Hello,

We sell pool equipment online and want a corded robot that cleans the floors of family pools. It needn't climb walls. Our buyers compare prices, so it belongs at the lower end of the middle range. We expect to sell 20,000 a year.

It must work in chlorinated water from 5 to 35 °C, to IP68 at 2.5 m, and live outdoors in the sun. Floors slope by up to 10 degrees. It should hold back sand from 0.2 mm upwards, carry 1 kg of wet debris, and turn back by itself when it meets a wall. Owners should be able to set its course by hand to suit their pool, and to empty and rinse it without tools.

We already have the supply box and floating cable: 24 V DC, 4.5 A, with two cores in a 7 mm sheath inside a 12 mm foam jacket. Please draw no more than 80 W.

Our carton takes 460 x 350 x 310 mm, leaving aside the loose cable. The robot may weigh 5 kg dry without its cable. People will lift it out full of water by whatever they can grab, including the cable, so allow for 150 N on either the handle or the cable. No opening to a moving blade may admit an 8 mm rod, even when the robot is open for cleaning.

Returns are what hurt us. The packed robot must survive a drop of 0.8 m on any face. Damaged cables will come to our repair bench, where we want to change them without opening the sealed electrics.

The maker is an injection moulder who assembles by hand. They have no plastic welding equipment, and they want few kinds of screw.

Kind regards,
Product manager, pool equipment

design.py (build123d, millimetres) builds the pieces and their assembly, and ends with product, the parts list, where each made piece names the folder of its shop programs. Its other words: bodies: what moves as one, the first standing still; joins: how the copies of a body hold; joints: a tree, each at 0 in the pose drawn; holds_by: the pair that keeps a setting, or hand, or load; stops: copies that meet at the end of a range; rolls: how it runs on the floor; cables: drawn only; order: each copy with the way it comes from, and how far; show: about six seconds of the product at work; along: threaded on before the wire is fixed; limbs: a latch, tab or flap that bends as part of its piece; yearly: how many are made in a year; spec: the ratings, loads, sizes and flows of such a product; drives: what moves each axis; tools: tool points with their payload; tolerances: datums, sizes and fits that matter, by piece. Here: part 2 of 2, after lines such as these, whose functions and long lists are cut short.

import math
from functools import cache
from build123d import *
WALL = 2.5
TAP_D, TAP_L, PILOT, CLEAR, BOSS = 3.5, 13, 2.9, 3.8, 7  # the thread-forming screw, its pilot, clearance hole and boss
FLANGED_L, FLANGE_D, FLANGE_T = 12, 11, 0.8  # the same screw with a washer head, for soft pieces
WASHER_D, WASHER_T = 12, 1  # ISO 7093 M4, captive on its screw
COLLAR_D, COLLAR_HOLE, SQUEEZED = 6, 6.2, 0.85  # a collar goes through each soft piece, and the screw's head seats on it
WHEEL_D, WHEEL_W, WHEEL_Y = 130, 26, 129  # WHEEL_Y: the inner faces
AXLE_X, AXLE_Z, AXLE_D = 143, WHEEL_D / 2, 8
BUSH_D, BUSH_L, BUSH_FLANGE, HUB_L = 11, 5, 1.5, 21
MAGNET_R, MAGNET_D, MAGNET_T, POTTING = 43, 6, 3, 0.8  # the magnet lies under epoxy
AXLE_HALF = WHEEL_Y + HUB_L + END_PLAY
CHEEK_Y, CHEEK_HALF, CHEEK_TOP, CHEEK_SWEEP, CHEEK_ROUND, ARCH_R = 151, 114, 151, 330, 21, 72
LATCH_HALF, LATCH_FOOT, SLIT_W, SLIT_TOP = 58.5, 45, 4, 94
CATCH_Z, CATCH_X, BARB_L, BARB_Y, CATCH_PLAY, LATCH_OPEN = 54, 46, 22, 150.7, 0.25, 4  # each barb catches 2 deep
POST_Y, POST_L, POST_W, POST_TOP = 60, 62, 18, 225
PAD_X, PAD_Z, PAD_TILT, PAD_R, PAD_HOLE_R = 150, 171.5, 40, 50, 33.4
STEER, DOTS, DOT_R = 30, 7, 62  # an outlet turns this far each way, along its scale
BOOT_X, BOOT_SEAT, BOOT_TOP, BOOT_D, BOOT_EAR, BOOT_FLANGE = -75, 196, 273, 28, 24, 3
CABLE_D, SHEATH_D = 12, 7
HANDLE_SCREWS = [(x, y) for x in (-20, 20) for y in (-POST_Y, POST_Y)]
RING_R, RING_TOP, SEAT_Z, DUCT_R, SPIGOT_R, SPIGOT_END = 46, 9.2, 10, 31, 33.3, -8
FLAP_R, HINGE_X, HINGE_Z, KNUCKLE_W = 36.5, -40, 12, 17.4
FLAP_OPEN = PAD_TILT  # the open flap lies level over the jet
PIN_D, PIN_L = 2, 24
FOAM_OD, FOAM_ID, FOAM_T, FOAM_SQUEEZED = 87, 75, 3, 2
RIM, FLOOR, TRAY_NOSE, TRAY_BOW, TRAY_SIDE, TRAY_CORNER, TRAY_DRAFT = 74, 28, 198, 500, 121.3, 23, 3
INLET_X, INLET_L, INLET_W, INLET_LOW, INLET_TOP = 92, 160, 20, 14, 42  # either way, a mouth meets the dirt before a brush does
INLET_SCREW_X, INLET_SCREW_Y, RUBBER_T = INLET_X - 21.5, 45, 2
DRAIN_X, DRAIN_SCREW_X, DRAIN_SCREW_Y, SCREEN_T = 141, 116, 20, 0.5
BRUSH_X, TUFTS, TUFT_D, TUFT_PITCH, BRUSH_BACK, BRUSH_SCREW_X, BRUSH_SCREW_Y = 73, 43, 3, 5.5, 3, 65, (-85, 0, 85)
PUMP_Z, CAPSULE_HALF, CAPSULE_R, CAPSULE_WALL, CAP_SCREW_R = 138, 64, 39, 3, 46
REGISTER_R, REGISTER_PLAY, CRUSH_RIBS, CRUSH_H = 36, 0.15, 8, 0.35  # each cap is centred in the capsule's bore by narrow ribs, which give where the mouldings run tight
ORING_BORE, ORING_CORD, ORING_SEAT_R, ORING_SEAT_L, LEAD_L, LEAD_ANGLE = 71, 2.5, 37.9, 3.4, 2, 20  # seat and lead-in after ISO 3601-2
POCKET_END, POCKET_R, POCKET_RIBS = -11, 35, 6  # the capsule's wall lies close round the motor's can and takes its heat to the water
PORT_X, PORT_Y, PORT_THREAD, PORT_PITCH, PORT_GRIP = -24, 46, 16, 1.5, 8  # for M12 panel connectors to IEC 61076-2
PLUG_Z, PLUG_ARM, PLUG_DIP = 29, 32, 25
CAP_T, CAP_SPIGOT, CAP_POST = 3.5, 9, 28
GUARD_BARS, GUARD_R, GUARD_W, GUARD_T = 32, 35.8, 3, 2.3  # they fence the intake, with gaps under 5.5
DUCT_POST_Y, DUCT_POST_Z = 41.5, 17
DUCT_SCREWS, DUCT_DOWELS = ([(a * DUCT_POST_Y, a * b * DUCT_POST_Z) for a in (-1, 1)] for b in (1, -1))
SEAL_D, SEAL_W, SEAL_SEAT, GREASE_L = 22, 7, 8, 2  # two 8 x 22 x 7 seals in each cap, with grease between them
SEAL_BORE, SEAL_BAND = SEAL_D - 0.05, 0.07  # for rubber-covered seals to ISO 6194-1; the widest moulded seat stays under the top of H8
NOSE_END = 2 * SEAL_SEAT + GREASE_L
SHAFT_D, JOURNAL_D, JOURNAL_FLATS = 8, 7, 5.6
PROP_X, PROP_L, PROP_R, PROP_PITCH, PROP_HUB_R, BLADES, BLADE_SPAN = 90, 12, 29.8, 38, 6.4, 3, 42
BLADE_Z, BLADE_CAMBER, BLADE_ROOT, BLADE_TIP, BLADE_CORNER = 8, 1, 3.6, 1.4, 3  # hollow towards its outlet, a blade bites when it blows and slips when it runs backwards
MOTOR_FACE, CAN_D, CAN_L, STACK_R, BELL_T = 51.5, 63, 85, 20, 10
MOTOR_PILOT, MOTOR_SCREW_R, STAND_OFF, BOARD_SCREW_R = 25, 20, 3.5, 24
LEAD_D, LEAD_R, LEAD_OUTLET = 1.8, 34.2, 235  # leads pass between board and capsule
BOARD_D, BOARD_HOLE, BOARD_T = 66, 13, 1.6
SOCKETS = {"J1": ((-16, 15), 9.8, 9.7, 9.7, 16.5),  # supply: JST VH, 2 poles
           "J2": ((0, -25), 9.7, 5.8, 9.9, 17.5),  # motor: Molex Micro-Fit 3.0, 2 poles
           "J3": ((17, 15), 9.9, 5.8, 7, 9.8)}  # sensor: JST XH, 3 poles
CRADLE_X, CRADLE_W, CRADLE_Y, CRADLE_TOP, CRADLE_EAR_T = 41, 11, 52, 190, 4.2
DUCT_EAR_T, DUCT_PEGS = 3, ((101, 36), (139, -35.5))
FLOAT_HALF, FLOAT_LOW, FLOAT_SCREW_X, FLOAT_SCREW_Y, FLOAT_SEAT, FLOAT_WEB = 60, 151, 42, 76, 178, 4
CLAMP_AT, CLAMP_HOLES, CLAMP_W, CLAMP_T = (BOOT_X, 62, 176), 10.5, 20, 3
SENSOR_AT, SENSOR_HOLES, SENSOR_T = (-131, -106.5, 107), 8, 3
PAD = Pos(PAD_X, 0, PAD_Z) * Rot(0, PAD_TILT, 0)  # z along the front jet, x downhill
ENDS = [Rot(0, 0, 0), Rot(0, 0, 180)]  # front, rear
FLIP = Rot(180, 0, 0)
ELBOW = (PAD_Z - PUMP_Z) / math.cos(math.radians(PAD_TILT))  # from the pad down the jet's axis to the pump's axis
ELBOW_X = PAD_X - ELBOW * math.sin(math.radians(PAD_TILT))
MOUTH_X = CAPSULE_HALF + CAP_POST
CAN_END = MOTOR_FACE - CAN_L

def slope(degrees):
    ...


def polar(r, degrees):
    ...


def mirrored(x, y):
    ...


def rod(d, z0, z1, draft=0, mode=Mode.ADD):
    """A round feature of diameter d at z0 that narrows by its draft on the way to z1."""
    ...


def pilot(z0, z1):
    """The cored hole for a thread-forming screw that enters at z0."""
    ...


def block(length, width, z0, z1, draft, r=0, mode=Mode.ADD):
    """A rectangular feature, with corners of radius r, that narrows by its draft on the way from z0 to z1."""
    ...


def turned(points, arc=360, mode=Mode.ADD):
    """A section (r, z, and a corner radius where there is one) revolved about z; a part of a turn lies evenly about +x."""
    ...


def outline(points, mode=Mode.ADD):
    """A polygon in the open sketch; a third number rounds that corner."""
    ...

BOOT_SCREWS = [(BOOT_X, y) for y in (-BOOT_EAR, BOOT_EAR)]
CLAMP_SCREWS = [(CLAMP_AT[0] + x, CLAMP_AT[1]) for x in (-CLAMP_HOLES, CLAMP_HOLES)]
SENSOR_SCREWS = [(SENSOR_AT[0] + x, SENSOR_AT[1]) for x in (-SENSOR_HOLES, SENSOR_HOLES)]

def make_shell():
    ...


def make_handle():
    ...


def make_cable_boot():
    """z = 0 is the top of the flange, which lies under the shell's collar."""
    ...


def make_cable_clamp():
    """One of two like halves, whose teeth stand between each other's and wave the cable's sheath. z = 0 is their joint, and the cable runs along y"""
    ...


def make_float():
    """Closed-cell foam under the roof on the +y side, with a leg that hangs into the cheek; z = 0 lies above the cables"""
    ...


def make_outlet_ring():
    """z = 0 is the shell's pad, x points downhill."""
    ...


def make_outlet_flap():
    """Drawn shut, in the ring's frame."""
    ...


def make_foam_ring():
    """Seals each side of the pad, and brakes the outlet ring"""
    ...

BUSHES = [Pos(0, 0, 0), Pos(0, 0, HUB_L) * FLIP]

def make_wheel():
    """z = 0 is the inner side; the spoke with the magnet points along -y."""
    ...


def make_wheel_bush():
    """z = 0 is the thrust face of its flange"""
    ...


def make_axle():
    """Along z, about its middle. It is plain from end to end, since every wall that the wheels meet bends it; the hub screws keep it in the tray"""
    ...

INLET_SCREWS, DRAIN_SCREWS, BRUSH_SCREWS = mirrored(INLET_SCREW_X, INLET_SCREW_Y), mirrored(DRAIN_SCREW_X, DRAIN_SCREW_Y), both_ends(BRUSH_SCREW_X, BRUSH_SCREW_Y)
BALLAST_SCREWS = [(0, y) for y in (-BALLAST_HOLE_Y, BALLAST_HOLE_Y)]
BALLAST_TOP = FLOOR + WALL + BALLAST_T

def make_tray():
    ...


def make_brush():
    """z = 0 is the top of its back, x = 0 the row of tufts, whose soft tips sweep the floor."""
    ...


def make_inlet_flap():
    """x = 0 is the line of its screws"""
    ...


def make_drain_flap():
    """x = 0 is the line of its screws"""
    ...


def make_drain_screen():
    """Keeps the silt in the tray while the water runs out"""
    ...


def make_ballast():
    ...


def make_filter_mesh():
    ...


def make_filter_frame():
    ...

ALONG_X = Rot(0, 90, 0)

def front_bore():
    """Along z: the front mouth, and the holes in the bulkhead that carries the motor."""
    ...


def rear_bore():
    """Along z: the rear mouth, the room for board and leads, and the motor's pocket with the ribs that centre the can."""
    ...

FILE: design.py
def make_capsule(port=PORT_THREAD, draft=0):
    """About the middle of the shaft, with the motor's pocket towards +x; port, draft: the holes for the two connectors."""
    end, r = CAPSULE_HALF, CAPSULE_R
    with BuildPart() as capsule:
        with Locations(ALONG_X):
            collar_end = [(r, end - 10), (r + 1.5, end - 7), (r + 1.6, end), (0, end)]
            hoop = [(POCKET_R, CRADLE_X - 1.6), (r, CRADLE_X - 1), (r, CRADLE_X + 1), (POCKET_R, CRADLE_X + 1.6)]  # lies in the front cradle
            turned([*[(a, -z) for a, z in collar_end[::-1]], (r, POCKET_END - 2), (POCKET_R, POCKET_END + 2.5), *hoop, (POCKET_R, MOTOR_FACE), (r, MOTOR_FACE + 0.6), *collar_end])
        with BuildPart(mode=Mode.PRIVATE) as lug:
            with BuildSketch(Plane.XY.offset(end)):
                tip = CAP_SCREW_R + BOSS / 2
                outline([(r - 1.5, -3.8), (tip, -3.5, 3.4), (tip, 3.5, 3.4), (r - 1.5, 3.8)])
            extrude(amount=-12.2)
        with Locations(*[way * ALONG_X * Rot(0, 0, 90 * k) for way in ENDS for k in range(4)]):
            add(lug.part)
        with Locations(*[way * ALONG_X * Rot(0, 0, 90 * k) for way in ENDS for k in range(4)]):
            with Locations((CAP_SCREW_R, 0)):
                pilot(end, end - 10.4)
            with Locations((r + 2.5, 0)):
                block(2.2, 4, end, end - 9, 1, 0.8, Mode.SUBTRACT)
        with Locations((CRADLE_X, 0), (-CRADLE_X, 0)):  # pegs that clock it in the cradles
            rod(4.3, 1 - POCKET_R, -r - WALL, 2)
        with Locations(*[Pos(PORT_X, 0) * Rot(turn, 0, 0) for turn in (-90, 90)]):
            rod(PORT_THREAD + 6, PORT_Y, 30, -1)
            rod(port, PORT_Y, 30, draft, Mode.SUBTRACT)
        with Locations(Plane.YZ):
            add([front_bore(), rear_bore()], mode=Mode.SUBTRACT)
    return capsule.part


def make_end_cap():
    """z = 0 lies on the capsule's end and z points outward; x runs across the robot."""
    seat, mouth, spigot, follower = SEAL_BORE / 2, SEAL_D / 2 + 0.4, REGISTER_R - REGISTER_PLAY / 2, ORING_SEAT_R - 0.3
    land, nose = LEAD_L + ORING_SEAT_L, spigot - CRUSH_H
    with BuildPart() as cap:
        with BuildSketch():
            Circle(CAPSULE_R + 2)
            for angle in (0, 90):
                SlotCenterToCenter(2 * CAP_SCREW_R, 9, rotation=angle)
            RectangleRounded(2 * DUCT_POST_Y + 9, 2 * DUCT_POST_Z + 9, 4.5)
        extrude(amount=CAP_T - 0.5)
        rod(2 * CAPSULE_R, 0, CAP_T, 2)
        with PolarLocations(CAP_SCREW_R, 4):
            rod(8, 0, CAP_T, 2)
            rod(CLEAR, 0, CAP_T, mode=Mode.SUBTRACT)
        turned([(nose - 2.2, 0), (follower, 0), (follower, -LEAD_L), (spigot, -LEAD_L), (spigot, 0.1 - land), (nose, -land - 0.3), (nose - 0.05, 0.6 - CAP_SPIGOT), (nose - 0.4, -CAP_SPIGOT), (nose - 2, -CAP_SPIGOT)])
        with PolarLocations(0, CRUSH_RIBS):
            turned([(nose - 1, 0.1 - land), (spigot, 0.1 - land), (spigot, 1.6 - CAP_SPIGOT), (nose - 0.05, 0.6 - CAP_SPIGOT), (nose - 1, 0.6 - CAP_SPIGOT)], 1.5)
        rod(SEAL_D + 6.5, 0, NOSE_END, 1)
        with PolarLocations(GUARD_R, GUARD_BARS, 180 / GUARD_BARS):
            block(GUARD_W, GUARD_T, CAP_T - 1, CAP_POST - 0.3, 0.6)
        with Locations(*DUCT_SCREWS, *DUCT_DOWELS):
            rod(BOSS, CAP_POST, 1, -1)
        with Locations(*DUCT_SCREWS):
            pilot(CAP_POST, CAP_POST - 12)
            rod(4, 0, CAP_POST - 14, 1, Mode.SUBTRACT)
        with Locations(*DUCT_DOWELS):
            rod(CLEAR - 0.3, CAP_POST, CAP_POST + DUCT_EAR_T, 5)
            rod(4, 0, CAP_POST - 4, 1, Mode.SUBTRACT)
        inner = [(0, 0), (mouth, 0), (seat, 0.8), (seat, SEAL_SEAT), (8.5, SEAL_SEAT)]
        turned(inner + [(r, NOSE_END - z) for r, z in inner[::-1]], mode=Mode.SUBTRACT)
    return cap.part


def cradle_bow(more):
    """The U round the capsule, so much outside it."""
    top, r, lean = CRADLE_TOP - PUMP_Z, CAPSULE_R + more, 3
    y, z = polar(r, -lean)
    wide = y + (top - z) * slope(lean)
    with BuildSketch(Plane.YZ) as bow:
        with BuildLine():
            Polyline((y, z), (wide, top), (-wide, top), (-y, z))
            ThreePointArc((-y, z), (0, -r), (y, z))
        make_face()
    return bow.sketch


def make_cradle():
    """About the capsule's axis; its ears go up to the shell's bosses."""
    top = CRADLE_TOP - PUMP_Z
    with BuildPart() as cradle:
        extrude(cradle_bow(WALL), amount=CRADLE_W, both=True)
        block(2 * CRADLE_W, 2 * CRADLE_Y + 12, top, top - CRADLE_EAR_T, 2)
        extrude(cradle_bow(0), amount=CRADLE_W, both=True, mode=Mode.SUBTRACT)
        block(CRADLE_W + 1, 140, top, -CAPSULE_R - 5, 0.6, mode=Mode.INTERSECT)
        with Locations((0, CRADLE_Y), (0, -CRADLE_Y)):
            Hole(CLEAR / 2)
        Hole(2.2)
    return cradle.part


def blade_level(angle):
    """The height of a blade's middle at that angle: a screw surface, with camber."""
    return BLADE_Z + PROP_PITCH * angle / 360 + BLADE_CAMBER * ((2 * angle / BLADE_SPAN) ** 2 - 1)


def blade_section(angle, points):
    """A section (r, z above the blade's middle) of a propeller at that angle."""
    return Wire.make_polygon([(*polar(r, angle), blade_level(angle) + z) for r, z in points])


def make_propeller():
    """Right-handed, along z from the shaft's shoulder."""
    half = BLADE_SPAN / 2
    with BuildPart() as blade:
        section = [(4, -BLADE_ROOT / 2), (32, -BLADE_TIP / 2), (32, BLADE_TIP / 2), (4, BLADE_ROOT / 2)]
        thinned = [(k, 1 - 0.05 * k * k) for k in (-3.3, -2.2, -1.1, 0, 1.1, 2.2, 3.3)]  # towards both edges
        add(Solid.make_loft([blade_section(half * k / 3, [(r, z * t) for r, z in section]) for k, t in thinned]))
        with BuildSketch(Plane.XY.offset(-5)) as petal:
            outline([(0, 0), polar(60, -half), polar(60, half)])
            Circle(PROP_R, mode=Mode.INTERSECT)
            fillet(petal.vertices().group_by(Axis.X)[1], BLADE_CORNER)
        extrude(amount=PROP_L + 10, mode=Mode.INTERSECT)
    with BuildPart() as propeller:
        turned([(0, 0), (PROP_HUB_R - 0.1, 0), (PROP_HUB_R, BLADE_Z), (PROP_HUB_R - 0.1, PROP_L), (0, PROP_L)])
        with PolarLocations(0, BLADES):
            add(blade.part)
        with BuildSketch(Plane.XY.offset(PROP_L / 2)) as bore:
            Circle(JOURNAL_D / 2 + 0.04)
            Rectangle(JOURNAL_FLATS + 0.08, SHAFT_D, mode=Mode.INTERSECT)
        extrude(amount=-PROP_L / 2, mode=Mode.SUBTRACT)
        extrude(bore.sketch, amount=PROP_L / 2, taper=-0.6, mode=Mode.SUBTRACT)
    return propeller.part


DUCT_TOP = ELBOW - WALL - FOAM_SQUEEZED + 0.2  # along the jet from the elbow
JET = Pos(ELBOW_X, 0, 0) * Rot(0, PAD_TILT, 0)
INTAKE = Pos(ELBOW_X, 0, 0) * Rot(0, -90, 0)
ON_SEAM = [Pos(x, 0, z) * Rot(-90, 0, 0) for x, z in DUCT_PEGS]
MITRE = Plane((ELBOW_X, 0, 0), z_dir=Plane(JET).z_dir - Plane(INTAKE).z_dir)


def elbow(intake, jet):
    """Two revolved legs, mitred where the pump's axis meets the jet's."""
    with BuildPart() as body:
        for place, section, keep in ((INTAKE, intake, Keep.BOTTOM), (JET, jet, Keep.TOP)):
            with BuildPart():
                with Locations(place):
                    turned([(0, -20), *section, (0, section[-1][1])])
                split(bisect_by=MITRE, keep=keep)
    return body.part


def duct_form(inset):
    """The duct's outside (0) or its passage (WALL)."""
    r, mouth, top = DUCT_R + WALL - inset, ELBOW_X - MOUTH_X, DUCT_TOP
    cone = lambda s: (r + s * slope(0.6), s)
    flare = [cone(mouth - 3), (r + 3, mouth)] if inset else [cone(mouth - 5), (r + 3, mouth - 2), (r + 3, mouth)]
    socket = [cone(top - 11), (r + 4.6, top - 6), (r + 4.7, top)] if inset else [cone(top - 12), (r + 4.5, top - 7), (r + 4.6, top - 2.8), (FOAM_OD / 2, top - 2.2), (FOAM_OD / 2, top)]
    return elbow([cone(-20), *flare], [cone(-20), *socket])


def duct_half():
    """The +y half of the front duct, about the middle of the shaft."""
    y, z = DUCT_POST_Y, DUCT_POST_Z
    with BuildPart() as duct:
        add(duct_form(0))
        with BuildPart():
            with BuildSketch(Plane.YZ.offset(MOUTH_X)):
                half = [(25, -z - 7), (y + 4.5, -z - 4.5, 4), (y + 4.8, 0), (y + 4.5, z + 4.5, 4), (25, z + 7)]
                outline(half + [(-a, *rest) for a, *rest in half[::-1]])
            extrude(amount=DUCT_EAR_T + 1)
            with BuildSketch():
                outline([(MOUTH_X, -60), (MOUTH_X + DUCT_EAR_T + (y - 60) * slope(0.6), -60), (MOUTH_X + DUCT_EAR_T + y * slope(0.6), 0), (MOUTH_X + DUCT_EAR_T + (y - 60) * slope(0.6), 60), (MOUTH_X, 60)])
            extrude(amount=40, both=True, mode=Mode.INTERSECT)
        with Locations(*ON_SEAM):
            rod(6.5, 0, 2.5, 2)
        add(duct_form(WALL), mode=Mode.SUBTRACT)
        split(bisect_by=Plane.ZX)
        split(bisect_by=Plane(JET * Pos(0, 0, DUCT_TOP) * Rot(-0.6, 0, 0)), keep=Keep.BOTTOM)
        with Locations(*[Pos(MOUTH_X, a, b) * ALONG_X for a, b in DUCT_SCREWS + DUCT_DOWELS]):
            rod(CLEAR, 0, DUCT_EAR_T + 1, mode=Mode.SUBTRACT)
    return duct.part


def make_left_duct():
    with BuildPart() as duct:
        add(duct_half())
        with Locations(*ON_SEAM):
            rod(2.4, 0, -2, 3)
    return duct.part


def make_right_duct():
    with BuildPart() as duct:
        add(duct_half())
        with Locations(*ON_SEAM):
            rod(2.6, 0, 2.5, mode=Mode.SUBTRACT)
        mirror(about=Plane.XZ, mode=Mode.REPLACE)
    return duct.part


def make_board():
    """The bare controller board; it sits on the motor's rear end, and its parts face the rear cap."""
    with BuildPart() as board:
        rod(BOARD_D, 0, BOARD_T)
        Hole(BOARD_HOLE / 2)
        with Locations((BOARD_SCREW_R, 0), (-BOARD_SCREW_R, 0)):
            Hole(2.15)
        with Locations(Pos(SOCKETS["J1"][0]) * Rot(0, 0, 180)):  # JST VH: two posts and a peg
            with Locations((-1.98, 0.35), (1.98, 0.35), (-3.48, 3.75)):
                Hole(0.85)
        with Locations(SOCKETS["J2"][0]):  # Micro-Fit: two pegs
            with Locations((-4.5, -2.37), (4.5, -2.37)):
                Hole(0.635)
    return board.part


# ---------------------------------------------------------------- bought parts

SHAFT_END = PROP_X + PROP_L + 0.1  # the washer seats on the shaft, and doesn't squeeze the propeller's hub
MOTOR_TAP = 10


def make_stator():
    """The motor's case: steel can, two ferrite magnets, and end bells that hold its ball bearings and brushes; z runs along the shaft from its middle."""
    r, front, rear = CAN_D / 2, MOTOR_FACE - BELL_T, CAN_END + BELL_T
    bore = SHAFT_D / 2 + 0.05
    with BuildPart() as stator:
        turned([(bore, MOTOR_FACE + CAPSULE_WALL), (MOTOR_PILOT / 2 - 0.5, MOTOR_FACE + CAPSULE_WALL), (MOTOR_PILOT / 2, MOTOR_FACE + CAPSULE_WALL - 0.5), (MOTOR_PILOT / 2, MOTOR_FACE), (r - 1, MOTOR_FACE), (r, MOTOR_FACE - 1),
                (r, CAN_END), (bore, CAN_END), (bore, rear), (r - 3, rear), (r - 3, front), (bore, front)])
        with Locations(Rot(0, 0, 90), Rot(0, 0, -90)):
            turned([(STACK_R + 0.6, front - 50), (r - 2, front - 50), (r - 2, front - 6), (STACK_R + 0.6, front - 6)], 130)
        with Locations(Rot(0, 0, LEAD_OUTLET)):  # the leads leave along the can
            turned([(r - 1, CAN_END), (LEAD_R + 1, CAN_END), (LEAD_R + 1, CAN_END + 7), (r - 1, CAN_END + 9)], 12)
        with Locations((MOTOR_SCREW_R, 0), (-MOTOR_SCREW_R, 0)):
            rod(4, MOTOR_FACE, MOTOR_FACE - MOTOR_TAP + 1, mode=Mode.SUBTRACT)
        with Locations((BOARD_SCREW_R, 0), (-BOARD_SCREW_R, 0)):
            rod(8, CAN_END, CAN_END - STAND_OFF)
            rod(4, CAN_END - STAND_OFF, CAN_END - STAND_OFF + MOTOR_TAP, mode=Mode.SUBTRACT)
    return stator.part


def make_armature():
    """Wound stack and commutator on a ground stainless shaft; each end is stepped down, with two flats and an M4 hole."""
    r, front, rear = SHAFT_D / 2, MOTOR_FACE - BELL_T, CAN_END + BELL_T
    end = [(r, PROP_X - 1), (r - 0.1, PROP_X), (JOURNAL_D / 2, PROP_X), (JOURNAL_D / 2, SHAFT_END - 0.4), (JOURNAL_D / 2 - 0.4, SHAFT_END), (0, SHAFT_END)]
    with BuildPart() as armature:
        turned([*[(a, -z) for a, z in end[::-1]], (r, rear + 0.1), (5, rear + 0.1), (5, rear + 1), (9, rear + 1), (9, front - 55), (17.5, front - 54, 3), (17.5, front - 48), (STACK_R, front - 48),
                (STACK_R, front - 8), (17.5, front - 8), (17.5, front - 2, 3), (5, front - 1), (5, front - 0.1), (r, front - 0.1), *end])
        with PolarLocations(STACK_R, 12):
            with Locations((0, 0, front - 28)):
                Box(4, 2, 40, mode=Mode.SUBTRACT)
        with Locations(Rot(0, 0, 0), FLIP):
            with Locations(*[(way * (JOURNAL_FLATS / 2 + 2), 0, PROP_X + PROP_L) for way in (1, -1)]):
                Box(4, SHAFT_D, 2 * PROP_L, mode=Mode.SUBTRACT)
            rod(4, SHAFT_END, SHAFT_END - 12, mode=Mode.SUBTRACT)
    return armature.part


def make_pin(d, length):
    with BuildPart() as pin:
        rod(d, 0, length)
        chamfer(pin.edges().filter_by(GeomType.CIRCLE), 0.2)
    return pin.part


def make_hinge_pin():
    """Its straight knurl, at z = 0, bites into one lug of the outlet ring."""
    with BuildPart() as pin:
        add(make_pin(PIN_D, PIN_L))
        with BuildSketch(Plane.XY.offset(0.3)):
            outline([polar(PIN_D / 2 + (0.1 if k % 2 else -0.1), 18 * k) for k in range(20)])
        extrude(amount=2.4)
    return pin.part


def make_screw(d, length, head, high, tip, key=0, washer=(0, 0)):
    """A screw with a cross recess, or a socket for that key; tip: the length of its point; washer: diameter and thickness of one that is fast under its head."""
    wide, t = washer
    with BuildPart() as screw:
        under = [(wide / 2, 0), (wide / 2, t), (head / 2, t)] if t else [(head / 2, 0)]
        turned([(0, -length), (max(d / 2 - tip, 0.35), -length), (d / 2, tip - length), (d / 2, 0), *under, (head / 2, t + 0.45 * high, 0.5 * high), (0.27 * head, t + high), (0, t + high)])
        with BuildSketch(Plane.XY.offset(t + high)):
            if key:
                RegularPolygon(key / 2, 6, major_radius=False)
            else:
                Rectangle(0.48 * head, 0.8)
                Rectangle(0.8, 0.48 * head)
        extrude(amount=-0.55 * high, mode=Mode.SUBTRACT)
    return screw.part


def make_o_ring():
    with BuildPart() as ring:
        Torus((ORING_BORE + ORING_CORD) / 2, ORING_CORD / 2)
    return ring.part


def make_shaft_seal():
    """The open side with the sprung lip faces the water at +z; the second lip keeps the grease."""
    r, h, w = SHAFT_D / 2, (SEAL_D - SHAFT_D) / 2, SEAL_W
    case = [(0.93, 0), (1, 0.1), (1, 0.9), (0.93, 1), (0.76, 1), (0.72, 0.95), (0.72, 0.28)]
    lip = [(0.3, 0.28), (0.25, 0.42), (0.3, 0.56), (0.3, 0.76), (0.36, 0.8), (0.36, 0.88), (0.3, 0.95), (0.23, 0.95), (0, 0.72), (0.19, 0.3), (0, 0.08), (0.04, 0), (0.22, 0.08), (0.3, 0)]
    with BuildPart() as seal:
        turned([(r + a * h, b * w) for a, b in case + lip])
        with Locations((0, 0, 0.66 * w)):
            Torus(r + 0.34 * w, 0.07 * w)
    return seal.part


def make_panel_connector():
    """M12, with pins and potted leads; its keyed insert turns in the threaded body until that is tight. z = 0 is the capsule's boss, on which its O-ring seals."""
    r = PORT_THREAD / 2
    with BuildPart() as connector:
        turned([(0, -3), (5, -3), (5, -PORT_GRIP), (r - 0.7, -PORT_GRIP), (r, 0.7 - PORT_GRIP), (r, 0), (10, 0), (10, 1), (6, 1), (6, 15.5), (5.5, 16), (4.2, 16), (4.2, 7), (0, 7)])
        with BuildSketch(Plane.XY.offset(1)):
            RegularPolygon(8.5, 6, major_radius=False)
        extrude(amount=4)
    return connector.part


def make_cable_plug():
    """The angled M12 plug that is moulded on a cable, as it sits on that connector; the cable leaves along x."""
    with BuildPart() as plug:
        turned([(0, 7), (4.1, 7), (4.1, 16.2), (6, 16.2), (6, 8), (7.5, 8, 0.5), (7.5, 19, 0.5), (6.5, 19), (7, 21), (7, PLUG_Z + 7, 3), (0, PLUG_Z + 7)])
        with Locations(Pos(0, 0, PLUG_Z) * ALONG_X):
            rod(13, 0, PLUG_ARM, 3)
    return plug.part


def make_hall_sensor():
    """Potted, with a screw flange; z = 0 lies on the bosses, and it senses towards -y."""
    with BuildPart() as sensor:
        block(2 * SENSOR_HOLES + 9, 10, 0, -SENSOR_T, 0, 2)
        with Locations((0, -9)):
            block(2 * SENSOR_HOLES + 9, 9, 0, -7, 0, 1)
        with Locations((SENSOR_HOLES, 0), (-SENSOR_HOLES, 0)):
            Hole(CLEAR / 2)
    return sensor.part


def make_socket(name):
    """A shrouded board header with a key slot."""
    _, length, width, high, _ = SOCKETS[name]
    with BuildPart() as socket:
        block(length, width, 0, high, 0)
        block(length - 1.6, width - 1.6, 2, high, 0, mode=Mode.SUBTRACT)
        with Locations((0, width / 2)):
            block(2.2, 3, 3, high, 0, mode=Mode.SUBTRACT)
    return socket.part


def make_plug(name):
    """The crimp housing for that header, as it sits in it."""
    _, length, width, _, mated = SOCKETS[name]
    with BuildPart() as plug:
        block(length - 1.56, width - 1.56, 2, mated, 0)
        with Locations((0, width / 2 - 0.8)):
            block(2, 1.6, 3.5, mated, 0)
    return plug.part


# ---------------------------------------------------------------- places

PUMP = Pos(0, 0, PUMP_Z)
SHAFT = PUMP * Location(Plane.YZ)
CAPS = [end * SHAFT * Pos(0, 0, CAPSULE_HALF) for end in ENDS]
PROPS = [SHAFT * way * Pos(0, 0, PROP_X) for way in (Rot(0, 0, 0), FLIP)]
BOARD = ENDS[1] * SHAFT * Pos(0, 0, STAND_OFF - CAN_END)
ON_BOARD = {name: BOARD * Pos(*sizes[0], BOARD_T) for name, sizes in SOCKETS.items()}
PORTS = [PUMP * Pos(PORT_X, 0) * Rot(-90 * way, 0, 0) * Pos(0, 0, PORT_Y) * Rot(0, 0, 180 - way * PLUG_DIP) for way in (1, -1)]  # supply, sensor
PADS = [end * PAD for end in ENDS]
INLET_FLAPS = [end * Pos(INLET_SCREW_X, 0, INLET_TOP) for end in ENDS]
DRAIN_FLAPS = [end * Pos(DRAIN_SCREW_X, 0, FLOOR - RUBBER_T) for end in ENDS]
WHEELS = [end * Pos(x, -WHEEL_Y, AXLE_Z) * Rot(90, 0, 0) for end in ENDS for x in (AXLE_X, -AXLE_X)]
WHEEL_NAMES = ["front right wheel", "rear right wheel", "rear left wheel", "front left wheel"]


def from_below(spots, z):
    return [Pos(x, y, z) * FLIP for x, y in spots]


def from_above(spots, z):
    return [Pos(x, y, z) for x, y in spots]


# Where each thread-forming screw bears; those on soft pieces have a washer head
FLANGED = {"inlet": from_above(INLET_SCREWS, INLET_TOP + SQUEEZED * RUBBER_T),
           "drain": from_below(DRAIN_SCREWS, FLOOR - SQUEEZED * RUBBER_T),
           "brush": from_below(BRUSH_SCREWS, FLOOR - SQUEEZED * BRUSH_BACK),
           "ballast": from_above(BALLAST_SCREWS, BALLAST_TOP),
           "boot": from_below(BOOT_SCREWS, BOOT_SEAT - SQUEEZED * BOOT_FLANGE),
           "float": from_below(mirrored(FLOAT_SCREW_X, FLOAT_SCREW_Y), FLOAT_SEAT - SQUEEZED * FLOAT_WEB)}
SCREWS = {"handle": from_below(HANDLE_SCREWS, POST_TOP - WALL),
          "cradle": from_below(mirrored(CRADLE_X, CRADLE_Y), CRADLE_TOP - CRADLE_EAR_T),
          "clamp": from_below(CLAMP_SCREWS, CLAMP_AT[2] - CLAMP_T),
          "sensor": from_below(SENSOR_SCREWS, SENSOR_AT[2] - SENSOR_T),
          **{f"{name} cap": [cap * Pos(*polar(CAP_SCREW_R, 90 * k), CAP_T) for k in range(4)] for name, cap in zip(("front", "rear"), CAPS)},
          **{f"{name} duct": [cap * Pos(a, b, CAP_POST + DUCT_EAR_T + 0.02) for a, b in DUCT_SCREWS] for name, cap in zip(("front", "rear"), CAPS)}}

if __name__ == "__main__":
    wheel, bush, magnet, axle = make_wheel(), make_wheel_bush(), make_pin(MAGNET_D, MAGNET_T), make_axle()
    brush, inlet_flap, drain_flap, foam_float, foam_ring = make_brush(), make_inlet_flap(), make_drain_flap(), make_float(), make_foam_ring()
    drain_screen, clamp = make_drain_screen(), make_cable_clamp()
    ring, flap, pin = make_outlet_ring(), make_outlet_flap(), make_hinge_pin()
    cap, cradle, propeller, seal, o_ring = make_end_cap(), make_cradle(), make_propeller(), make_shaft_seal(), make_o_ring()
    left_duct, right_duct = make_left_duct(), make_right_duct()
    tapping_screw, flanged_screw = make_screw(TAP_D, TAP_L, 6.6, 2.9, 2.8), make_screw(TAP_D, FLANGED_L, 6.6, 2.9, 2.8, washer=(FLANGE_D, FLANGE_T))
    button_screw, washer_screw = make_screw(4, 10, 7.6, 2.2, 0.45, 2.5), make_screw(4, 10 - WASHER_T, 7.6, 2.2, 0.45, 2.5, (WASHER_D, WASHER_T))
    assembly = Compound(children=[
        Pos(0, 0, 0) * make_tray(),  # Tray-1
        Pos(0, 0, 0) * make_shell(),  # Shell-1
        Pos(0, 0, POST_TOP) * make_handle(),  # Handle-1
        Pos(BOOT_X, 0, BOOT_SEAT) * make_cable_boot(),  # Cable boot-1
        *[place * wheel for place in WHEELS],  # Wheel
        *[place * way * bush for place in WHEELS for way in BUSHES],  # Wheel bush
        *[place * Pos(0, -MAGNET_R, POTTING) * magnet for place in WHEELS],  # Wheel magnet
        *[place * Pos(0, 0, AXLE_HALF - WHEEL_Y) * washer_screw for place in WHEELS],  # Hub screw, nylon patch
        *[end * Pos(AXLE_X, 0, AXLE_Z) * Rot(90, 0, 0) * axle for end in ENDS],  # Axle
        *[end * Pos(BRUSH_X, 0, FLOOR) * brush for end in ENDS],  # Brush strip
        *[place * inlet_flap for place in INLET_FLAPS],  # Inlet flap
        *[place * drain_flap for place in DRAIN_FLAPS],  # Drain flap
        *[end * Pos(DRAIN_X, 0, FLOOR + WALL) * drain_screen for end in ENDS],  # Drain screen
        Pos(0, 0, FLOOR + WALL) * make_ballast(),  # Ballast bar-1
        Pos(0, 0, RIM) * make_filter_frame(),  # Filter frame-1
        Pos(0, 0, RIM) * make_filter_mesh(),  # Filter mesh-1
        *[end * Pos(0, 0, FLOAT_LOW) * foam_float for end in ENDS],  # Float
        *[place * ring for place in PADS],  # Outlet ring
        *[place * flap for place in PADS],  # Outlet flap
        *[place * Pos(HINGE_X, PIN_L / 2, HINGE_Z) * Rot(90, 0, 0) * pin for place in PADS],  # Flap pin
        *[place * Pos(0, 0, z) * foam_ring for z in (0, -WALL - FOAM_T) for place in PADS],  # Foam ring
        PUMP * make_capsule(),  # Capsule-1
        *[place * cap for place in CAPS],  # End cap
        *[place * Pos(0, 0, -LEAD_L - ORING_SEAT_L / 2) * o_ring for place in CAPS],  # Capsule O-ring
        *[place * Pos(0, 0, z) * seal for place in CAPS for z in (SEAL_SEAT - SEAL_W, SEAL_SEAT + GREASE_L)],  # Shaft seal
        SHAFT * make_stator(),  # Motor stator-1
        SHAFT * make_armature(),  # Motor armature-1
        *[SHAFT * Pos(x, 0, MOTOR_FACE + CAPSULE_WALL) * button_screw for x in (MOTOR_SCREW_R, -MOTOR_SCREW_R)],  # Motor screw, thread lock
        *[place * propeller for place in PROPS],  # Propeller
        *[place * Pos(0, 0, SHAFT_END - PROP_X) * washer_screw for place in PROPS],  # Propeller screw, thread lock
        *[end * PUMP * left_duct for end in ENDS],  # Left duct half
        *[end * PUMP * right_duct for end in ENDS],  # Right duct half
        *[end * PUMP * Pos(CRADLE_X, 0) * cradle for end in ENDS],  # Cradle
        BOARD * make_board(),  # Controller board-1
        *[BOARD * Pos(x, 0, BOARD_T) * button_screw for x in (BOARD_SCREW_R, -BOARD_SCREW_R)],  # Board screw, thread lock
        ON_BOARD["J1"] * make_socket("J1"),  # Power socket-1
        ON_BOARD["J1"] * make_plug("J1"),  # Power plug-1
        ON_BOARD["J2"] * make_socket("J2"),  # Motor socket-1
        ON_BOARD["J2"] * make_plug("J2"),  # Motor plug-1
        ON_BOARD["J3"] * make_socket("J3"),  # Sensor socket-1
        ON_BOARD["J3"] * make_plug("J3"),  # Sensor plug-1
        PORTS[0] * make_panel_connector(),  # Supply connector-1
        PORTS[0] * make_cable_plug(),  # Supply cable plug-1
        PORTS[1] * make_panel_connector(),  # Sensor connector-1
        PORTS[1] * make_cable_plug(),  # Sensor cable plug-1
        *[Pos(CLAMP_AT) * way * clamp for way in (FLIP, Rot(0, 0, 0))],  # Cable clamp
        Pos(SENSOR_AT) * make_hall_sensor(),  # Hall sensor-1
        *[place * flanged_screw for places in FLANGED.values() for place in places],  # Washer-head screw
        *[place * tapping_screw for places in SCREWS.values() for place in places],  # Tapping screw
    ])


# ---------------------------------------------------------------- product

def copies(name, *numbers):
    return [f"{name}-{k}" for k in numbers]


def used_for(name, table, job):
    jobs = [key for key, places in table.items() for _ in places]
    return [f"{name}-{k + 1}" for k, key in enumerate(jobs) if key == job]


def put(names, way, travel):
    return {"put": names, "from": list(way), "travel": travel}


def screwed(job, way):
    return put(used_for("Washer-head screw", FLANGED, job) + used_for("Tapping screw", SCREWS, job), way, 40)


def point(place, *local):
    return [round(v, 3) for v in (place * Pos(*local)).position]


def heading(place, *local):
    return [round(v, 5) for v in (place * Pos(*local)).position - place.position]


def made(folder, material, finish, **more):
    return {"folder": folder, "material": material, "finish": finish, **more}


def stainless(name):
    return {"bought": name, "material": "stainless steel 316", "finish": "stainless steel"}


def thread(male, d, pitch, z0, z1, x=0):
    return {"male": male, "d": d, "pitch": pitch, "from": [x, 0, z0], "to": [x, 0, z1]}


def to_plug(angle, socket, x):
    """A lead's way from beside the motor's rear end, past the board's edge at that angle, and over into its plug."""
    (px, py), *_, mated = SOCKETS[socket]
    edge, top = Vector(*polar(LEAD_R, angle)), Vector(px + x, py)
    across, high = top - edge, BOARD_T + mated
    crest = edge + across * 0.6
    return [(point(BOARD, edge.X, edge.Y, z), AFT) for z in (-STAND_OFF, BOARD_T + 2)] + [(point(BOARD, crest.X, crest.Y, high + 3.4 * LEAD_D), heading(BOARD, *across.normalized())), (point(BOARD, top.X, top.Y, high), FORE)]


def from_connector(port, angle, socket, x):
    """A lead of a panel connector, which turns aft along the motor's can."""
    y, z = polar(LEAD_R, angle)
    return [(point(port, 0, 0, -3)[:2] + [PUMP_Z + round(z, 3)], heading(port, 0, 0, -1)), *to_plug(angle, socket, x)]


def cable(d, finish, *stations):
    return {"d": d, "finish": finish, "through": [["frame", list(at), list(way)] for at, way in stations]}


UP, DOWN, FORE, AFT, LEFT, RIGHT = (0, 0, 1), (0, 0, -1), (1, 0, 0), (-1, 0, 0), (0, 1, 0), (0, -1, 0)
SIDES = [("front", 1), ("rear", 2)]
HEADERS, CRIMP_PLUGS = ([f"{kind} {half}-1" for kind in ("Power", "Motor", "Sensor")] for half in ("socket", "plug"))
MOTOR = ("brushed permanent-magnet DC motor 63 x 85 with ball bearings, 24 V 60 W 2800 rpm 0.2 N m, through shaft with hard-chromed and ground seal tracks, "
         "suppression capacitors and 100 C thermal cut-out")
WASHER_SCREW = {**stainless("button head socket screw M4 x 10 with captive washer 12 x 1, stainless"), "grams": 2.2, "threads": [thread(True, 4, 0.7, 0, WASHER_T - 10)]}
PANEL = {"material": "PBT-GF30", "finish": "black plastic", "grams": 9, "threads": [thread(True, PORT_THREAD, PORT_PITCH, 0, -PORT_GRIP), thread(True, 12, 1, 5, 16)]}
MOULDED_PLUG = {"material": "PVC", "finish": "black plastic", "grams": 12, "threads": [thread(False, 12, 1, 8, 16.2)]}
PLUG_TAILS = [(point(port, PLUG_ARM, 0, PLUG_Z), heading(port, -1, 0, 0)) for port in PORTS]

product = {
    "name": "Corded jet-driven pool cleaning robot",
    "yearly": 20000,
    "pieces": {
        "Tray": made("tray", "ASA", "black plastic"),
        "Shell": made("shell", "ASA", "white plastic"),
        "Handle": made("handle", "ASA", "black plastic"),
        "Cable boot": made("cable_boot", "TPU", "black rubber"),
        "Cable clamp": made("cable_clamp", "PA6-GF30", "black plastic"),
        "Wheel": made("wheel", "ASA", "black plastic"),
        "Wheel bush": made("wheel_bush", "acetal (POM)", "black plastic"),
        "Axle": made("axle", "stainless steel 316", "stainless steel"),
        "Brush strip": made("brush_strip", "TPE", "black rubber"),
        "Inlet flap": made("inlet_flap", "silicone", "blue rubber"),
        "Drain flap": made("drain_flap", "silicone", "black rubber"),
        "Drain screen": made("drain_screen", "fabric", "white fabric"),  # the filter's cloth, its edges sealed by a hot die
        "Ballast bar": made("ballast_bar", "stainless steel 316", "stainless steel"),
        "Filter frame": made("filter_frame", "PP", "dark grey plastic"),
        "Filter mesh": made("filter_mesh", "fabric", "white fabric"),  # polyester screen cloth of 150 microns
        "Float": made("float", "foam", "light grey foam"),  # closed-cell polyurethane
        "Outlet ring": made("outlet_ring", "acetal (POM)", "black plastic"),
        "Outlet flap": made("outlet_flap", "acetal (POM)", "black plastic"),
        "Foam ring": made("foam_ring", "foam", "black foam"),  # self-adhesive EPDM sponge
        "Capsule": made("capsule", "PBT-GF30", "dark grey plastic"),

        "End cap": made("end_cap", "PBT-GF30", "dark grey plastic"),
        "Propeller": made("propeller", "PA6-GF30", "#e8dfb8 plastic"),
        "Left duct half": made("left_duct", "ABS", "grey plastic"),
        "Right duct half": made("right_duct", "ABS", "grey plastic"),
        "Cradle": made("cradle", "ABS", "grey plastic"),
        "Controller board": made("controller_board", "FR4", "green"),
        "Motor stator": {"bought": MOTOR, "material": "mild steel S235", "finish": "zinc steel", "grams": 640,
                         "threads": [*[thread(False, 4, 0.7, MOTOR_FACE, MOTOR_FACE - MOTOR_TAP + 1, way * MOTOR_SCREW_R) for way in (1, -1)],
                                     *[thread(False, 4, 0.7, CAN_END - STAND_OFF, CAN_END - STAND_OFF + MOTOR_TAP, way * BOARD_SCREW_R) for way in (1, -1)]]},
        "Motor armature": {"bought": MOTOR, "material": "stainless steel 316", "finish": "copper", "grams": 500,
                           "threads": [thread(False, 4, 0.7, way * SHAFT_END, way * (SHAFT_END - 12)) for way in (1, -1)]},
        "Shaft seal": {"bought": "rotary shaft seal 8 x 22 x 7, type AS (double lip), nbr, stainless spring, 0.5 bar", "material": "rubber NBR", "finish": "black rubber", "grams": 5.1},
        "Capsule O-ring": {"bought": f"ORING {ORING_BORE}x{ORING_CORD}", "material": "rubber EPDM"},
        "Supply connector": {"bought": "panel connector M12 T-coded, male, positionable, front mount M16x1.5 with O-ring, potted leads, 63 V 12 A, IP68", **PANEL},
        "Supply cable plug": {"bought": "moulded angled cable plug M12 T-coded, female, 63 V 12 A, IP68", **MOULDED_PLUG},
        "Sensor connector": {"bought": "panel connector M12 A-coded, 3 pins, positionable, front mount M16x1.5 with O-ring, potted leads, 4 A, IP68", **PANEL},
        "Sensor cable plug": {"bought": "moulded angled cable plug M12 A-coded, 3 pins, 4 A, IP68", **MOULDED_PLUG},
        "Hall sensor": {"bought": "potted Hall switch with flange, 3 mT either pole, 5 V 5 mA, IP68, three-core lead", "material": "PBT-GF30", "finish": "black plastic", "grams": 5},
        "Power socket": {"bought": "board header JST VH, 2 poles, shrouded, 10 A", "material": "pa6", "finish": "white plastic", "grams": 0.9},
        "Power plug": {"bought": "crimp plug JST VH, 2 poles, 10 A", "material": "pa6", "finish": "white plastic", "grams": 0.8},
        "Motor socket": {"bought": "board header Molex Micro-Fit 3.0, 2 poles, 8.5 A", "material": "pa6", "finish": "black plastic", "grams": 0.6},
        "Motor plug": {"bought": "crimp plug Molex Micro-Fit 3.0, 2 poles, 8.5 A", "material": "pa6", "finish": "black plastic", "grams": 0.5},
        "Sensor socket": {"bought": "board header JST XH, 3 poles, 3 A", "material": "pa6", "finish": "white plastic", "grams": 0.4},
        "Sensor plug": {"bought": "crimp plug JST XH, 3 poles, 3 A", "material": "pa6", "finish": "white plastic", "grams": 0.3},
        "Wheel magnet": {"bought": f"MAGNET {MAGNET_D}x{MAGNET_T}", "finish": "black"},  # epoxy coated
        "Flap pin": {**stainless(f"hinge pin {PIN_D} x {PIN_L}, one end knurled, stainless"), "grams": 0.6},
        "Hub screw, nylon patch": {**WASHER_SCREW, "finish": "blackened steel"},
        "Propeller screw, thread lock": WASHER_SCREW,
        "Washer-head screw": {**stainless(f"thread-forming screw for plastics {TAP_D} x {FLANGED_L}, washer head {FLANGE_D}, stainless"), "grams": 1.9, "threads": [thread(True, TAP_D, -1.575, 0, -FLANGED_L)]},
        "Tapping screw": stainless(f"TAPPING {TAP_D}x{TAP_L}"),
        "Motor screw, thread lock": {"bought": "ISO7380 M4x10"},
        "Board screw, thread lock": {"bought": "ISO7380 M4x10"},
    },
    "tolerances": {"End cap": {"features": [{"at": [SEAL_BORE / 2, 0, z], "size": [-SEAL_BAND, SEAL_BAND]} for z in (SEAL_SEAT / 2, NOSE_END - SEAL_SEAT / 2)]}},
    "bodies": {
        "frame": ["Tray-1", "Shell-1"],
        "pump rotor": ["Motor armature-1", *[f"{name}-{k}" for name in ("Propeller", "Propeller screw, thread lock") for k in (1, 2)]],
        **{name: [f"Wheel-{k}", f"Wheel magnet-{k}", *copies("Wheel bush", 2 * k - 1, 2 * k)] for k, name in enumerate(WHEEL_NAMES, 1)},
        **{f"{side} outlet": [f"Outlet ring-{k}", f"Flap pin-{k}"] for side, k in SIDES},
        **{f"{side} flap": [f"Outlet flap-{k}"] for side, k in SIDES},
    },
    "joins": [
        *[[f"Outlet ring-{k}", "Shell-1", "snap"] for k in (1, 2)],  # the hooks turn under the pad's rim
        ["Filter frame-1", "Filter mesh-1", "overmould"],
        *[[f"Drain screen-{k}", "Tray-1", "glue"] for k in (1, 2)],
        *[[bush, f"Wheel-{k}", "press"] for k in (1, 2, 3, 4) for bush in copies("Wheel bush", 2 * k - 1, 2 * k)],
        *[[f"Wheel magnet-{k}", f"Wheel-{k}", "glue"] for k in (1, 2, 3, 4)],
        *[[f"Flap pin-{k}", f"Outlet ring-{k}", "press"] for k in (1, 2)],
        *[[f"Shaft seal-{k}", f"End cap-{(k + 1) // 2}", "press"] for k in (1, 2, 3, 4)],
        *[[f"Foam ring-{k}", "Shell-1", "glue"] for k in (1, 2, 3, 4)],
        *[[f"Left duct half-{k}", f"Right duct half-{k}", "glue"] for k in (1, 2)],
        *[[socket, "Controller board-1", "solder"] for socket in HEADERS],
        *[[plug, socket, "press"] for plug, socket in zip(CRIMP_PLUGS, HEADERS)],  # they latch, and pull out by hand
    ],
    "joints": [
        {"name": "pump", "type": "hinge", "on": "frame", "moves": "pump rotor", "at": [0, 0, PUMP_Z], "axis": FORE},
        *[{"name": name, "type": "hinge", "on": "frame", "moves": name, "at": point(place, 0, 0, HUB_L / 2), "axis": LEFT} for name, place in zip(WHEEL_NAMES, WHEELS)],
        *[{"name": f"{side} steering", "type": "hinge", "on": "frame", "moves": f"{side} outlet", "at": point(place, 0, 0, 0), "axis": heading(place, 0, 0, 1),
           "range": [-STEER, STEER], "holds_by": [f"Foam ring-{k}", f"Outlet ring-{k}"]} for (side, k), place in zip(SIDES, PADS)],
        *[{"name": f"{side} flap", "type": "hinge", "on": f"{side} outlet", "moves": f"{side} flap", "at": point(place, HINGE_X, 0, HINGE_Z), "axis": heading(place, 0, -1, 0),
           "range": [0, FLAP_OPEN], "holds_by": "load"} for (side, k), place in zip(SIDES, PADS)],
    ],
    "stops": [
        *[{"joint": f"{side} steering", "at": at, "between": [f"Outlet ring-{k}", "Shell-1"]} for side, k in SIDES for at in (-STEER, STEER)],
        *[{"joint": f"{side} flap", "at": at, "between": [f"Outlet flap-{k}", f"Outlet ring-{k}"]} for side, k in SIDES for at in (0, FLAP_OPEN)],
    ],
    "limbs": [
        # The latch panels snap over the tray's barbs, and alone hold shell and tray together
        *[{"name": f"{side} latch", "of": "Shell-1", "box": [[-LATCH_HALF - 1, way * CHEEK_Y - 4, LATCH_FOOT - 1], [LATCH_HALF + 1, way * CHEEK_Y + 4, SLIT_TOP - 2]],
           "at": [0, way * (CHEEK_Y - 1.5), SLIT_TOP - 2], "axis": [way, 0, 0], "range": [0, LATCH_OPEN]} for side, way in (("left", 1), ("right", -1))],
        *[{"name": f"{side} inlet flap", "of": f"Inlet flap-{k}", "box": [[7, -90, -1], [40, 90, 3]], "at": point(place, 7, 0, RUBBER_T), "axis": heading(place, *RIGHT), "range": [0, 70]}
          for (side, k), place in zip(SIDES, INLET_FLAPS)],
        *[{"name": f"{side} drain flap", "of": f"Drain flap-{k}", "box": [[8, -40, -1], [50, 40, 3]], "at": point(place, 8, 0, 0), "axis": heading(place, *LEFT), "range": [0, 25]}
          for (side, k), place in zip(SIDES, DRAIN_FLAPS)],
    ],
    # The wheels run free. The pump moves about 10 m3 an hour, and its jet, which the vanes and the open flap turn nearly level, pushes the robot with about 3.5 N; at the end of the scale 1 N of it skids the near axle.
    # The working propeller takes about 0.065 N m, the one behind the shut flap 0.09, and the four seals 0.045.
    "rolls": {"along": FORE, "wheels": [[name, f"Wheel-{k + 1}"] for k, name in enumerate(WHEEL_NAMES)]},
    "drives": [{"joint": "pump", "by": ["Motor stator-1", "Motor armature-1"], "rated": 0.2, "peak": 0.5, "speed": 2800 * 6}],
    "tools": [{"on": "Tray-1", "at": [INLET_X, 0, INLET_LOW], "payload_kg": 1}],  # the debris in the tray
    # 24 V, 4.5 A: from the supply box on the deck, whose switch is the stop and which cuts out on overload, through swivel, floating cable and the T-coded connector to J1, the 4 A slow fuse and the H-bridge.
    # Pump motor, 3.2 A rated, limited to 8 A at start: from the H-bridge by J2 and two leads of 0.75 mm2, through its own thermal cut-out.
    # 5 V, 20 mA: from the board's regulator to its microcontroller and, by J3, the A-coded connector and a three-core lead, to the Hall sensor, which a wheel's magnet works through the shell.
    "cables": [
        # The floating cable runs on to its swivel
        cable(CABLE_D, "#e07818 rubber", ((BOOT_X, 0, BOOT_TOP - 30), UP), ((BOOT_X, 0, BOOT_TOP + 5), UP), ((BOOT_X - 23, 0, 371), (-0.45, 0, 0.9)), ((BOOT_X - 66, 0, 430), (-0.7, 0, 0.7))),
        cable(SHEATH_D, "#e07818 rubber", ((BOOT_X, 0, BOOT_TOP - 30), DOWN), ((BOOT_X, 0, BOOT_SEAT + 2), DOWN), ((BOOT_X, 22, CLAMP_AT[2]), LEFT), ((BOOT_X, CLAMP_AT[1] + CLAMP_W / 2, CLAMP_AT[2]), LEFT),
              ((-86, 94, 156), (-0.48, 0, -0.88)), ((-88, 85, 126), (0.45, -0.4, -0.8)), ((-69, 76, 120), (1, -0.15, 0)), PLUG_TAILS[0]),
        *[cable(LEAD_D, colour, *from_connector(PORTS[0], 180 + turn, "J1", x)) for colour, turn, x in (("brown plastic", -2, 2), ("blue plastic", 2, -2))],
        *[cable(LEAD_D, colour, *to_plug(180 - LEAD_OUTLET + turn, "J2", x)) for colour, turn, x in (("red plastic", 2, 1.5), ("black plastic", -2, -1.5))],
        cable(4, "black rubber", ((SENSOR_AT[0] + 12.5, SENSOR_AT[1] - 9, SENSOR_AT[2] - 3.5), FORE), ((-88, -95, 110), (0.7, 0.68, 0.22)), PLUG_TAILS[1]),
        cable(LEAD_D, "grey plastic", *from_connector(PORTS[1], 0, "J3", 0)),
    ],
    "order": [
        {"put": ["Tray-1"]},
        put(["Inlet flap-1", "Inlet flap-2", "Drain screen-1", "Drain screen-2", "Ballast bar-1"], UP, 60), screwed("inlet", UP), screwed("ballast", UP),
        put(copies("Drain flap", 1, 2) + copies("Brush strip", 1, 2), DOWN, 30), screwed("drain", DOWN), screwed("brush", DOWN),
        put(copies("Axle", 1, 2), RIGHT, 2 * AXLE_HALF),
        *[step for k, (name, way) in enumerate(zip(WHEEL_NAMES, (RIGHT, RIGHT, LEFT, LEFT)), 1) for step in (
            {"group": name, "steps": [{"put": [f"Wheel-{k}"]}, put([f"Wheel bush-{2 * k}"], way, 20), put([f"Wheel bush-{2 * k - 1}", f"Wheel magnet-{k}"], (0, -way[1], 0), 15)]},
            put([f"@{name}"], way, 40), put([f"Hub screw, nylon patch-{k}"], way, 25))],
        {"group": "filter", "steps": [{"put": ["Filter mesh-1"]}, put(["Filter frame-1"], UP, 25)]},
        put(["@filter"], UP, 30),
        {"group": "pump unit", "steps": [
            # The connectors' leads and crimp plugs pass through the tapped holes and hang out of the open rear end, where all three are plugged in sight.
            # Each insert is held by its key while its body is tightened, so that the angled plug will point aft and down, clear of the float.
            {"put": ["Capsule-1"]}, put(["Supply connector-1"], LEFT, 20), put(["Sensor connector-1"], RIGHT, 20),
            {"group": "motor", "steps": [
                {"put": ["Motor stator-1", "Motor armature-1"]},
                {"group": "controller", "steps": [{"put": ["Controller board-1"]}, put(HEADERS, AFT, 20)]},
                put(["@controller"], AFT, 70), put(copies("Board screw, thread lock", 1, 2), AFT, 25)]},
            put(["@motor"], AFT, 175), put(copies("Motor screw, thread lock", 1, 2), FORE, 25), put(CRIMP_PLUGS, AFT, 30),
            *[step for (side, k), way, back in zip(SIDES, (FORE, AFT), (AFT, FORE)) for step in (
                {"group": f"{side} end", "steps": [{"put": [f"End cap-{k}"]}, put([f"Shaft seal-{2 * k - 1}", f"Capsule O-ring-{k}"], back, 20), put([f"Shaft seal-{2 * k}"], way, 25)]},
                put([f"@{side} end"], way, 50), screwed(f"{side} cap", way))],
            *[step for (side, k), way in zip(SIDES, (FORE, AFT)) for step in (
                put([f"Propeller-{k}"], way, 25), put([f"Propeller screw, thread lock-{k}"], way, 20),
                {"group": f"{side} duct", "steps": [{"put": [f"Left duct half-{k}"]}, put([f"Right duct half-{k}"], (0, -way[0], 0), 10)]},
                put([f"@{side} duct"], way, 30), screwed(f"{side} duct", way))]]},
        {"group": "top", "steps": [
            {"put": ["Shell-1"]}, put(["Handle-1"], UP, 30), screwed("handle", DOWN),
            # Cable, boot and plug come as one loom, whose outer end is passed out through the boot's hole.
            put(["Cable boot-1"], DOWN, 230), screwed("boot", DOWN),
            put(copies("Float", 1, 2), DOWN, 150), screwed("float", DOWN), put(copies("Foam ring", 3, 4), DOWN, 160),
            put(["@pump unit"], DOWN, 160), put(copies("Cradle", 1, 2), DOWN, 150), screwed("cradle", DOWN),
            put(["Cable clamp-1", "Hall sensor-1"], DOWN, 130), put(["Cable clamp-2"], DOWN, 130), screwed("clamp", DOWN), screwed("sensor", DOWN),
            *[{"put": [f"{kind} cable plug-1"], "path": [[0, 12 * way, 0], [0, 0, -110]]} for kind, way in (("Supply", 1), ("Sensor", -1))],
            *[step for (side, k), place in zip(SIDES, PADS) for step in (
                {"group": f"{side} cover", "steps": [{"put": [f"Outlet ring-{k}"]}, put([f"Outlet flap-{k}"], heading(place, 0, 0, 1), 20), put([f"Flap pin-{k}"], heading(place, *LEFT), 40)]},
                put([f"Foam ring-{k}"], heading(place, 0, 0, 1), 20), put([f"@{side} cover"], heading(place, 0, 0, 1), 30))]]},
        put(["@top"], UP, 90),
    ],
    "show": [
        {"move": {"front steering": 20, "rear steering": -10}, "seconds": 0.7},
        {"move": {"pump": 720, "rear flap": FLAP_OPEN, "front inlet flap": 55, "rear inlet flap": 55}, "seconds": 0.5},
        {"move": {"pump": 3600, "roll": 300}, "seconds": 1.8, "steady": True},
        {"move": {"rear flap": 0, "front inlet flap": 0, "rear inlet flap": 0}, "seconds": 0.4},
        {"move": {"pump": 2880, "front flap": FLAP_OPEN, "front inlet flap": 55, "rear inlet flap": 55}, "seconds": 0.5},
        {"move": {"pump": 0, "roll": 0}, "seconds": 1.8, "steady": True},
        {"move": {"front flap": 0, "front inlet flap": 0, "rear inlet flap": 0, "front steering": 0, "rear steering": 0}, "seconds": 0.6},
    ],
    "spec": {"size": [2 * AXLE_X + WHEEL_D, 2 * (WHEEL_Y + WHEEL_W), None], "grams": 4100,
             "volts": 24, "watts": 80, "ip": 68, "depth_m": 2.5, "use": "pool, wet, outdoor", "rpm": 2800,
             "loads": [{"on": "Handle-1", "newtons": 150, "way": UP}, {"on": "Cable clamp-1", "newtons": 150, "way": RIGHT}],  # lifted out full of water, by its handle or its cable
             # The pump gives 0.04 bar at most, and a shut flap lets some 2% of the flow back through the hooks' windows
             "flows": [{"of": "water", "bar": 0.1, "in": [way * INLET_X, 0, INLET_LOW + 3], "out": point(place, 16, 0, 3), "open": {f"{side} inlet flap": 70, f"{side} flap": FLAP_OPEN}, "bore": 8}
                       for (side, k), place, way in zip(SIDES, PADS, (1, -1))]},
}
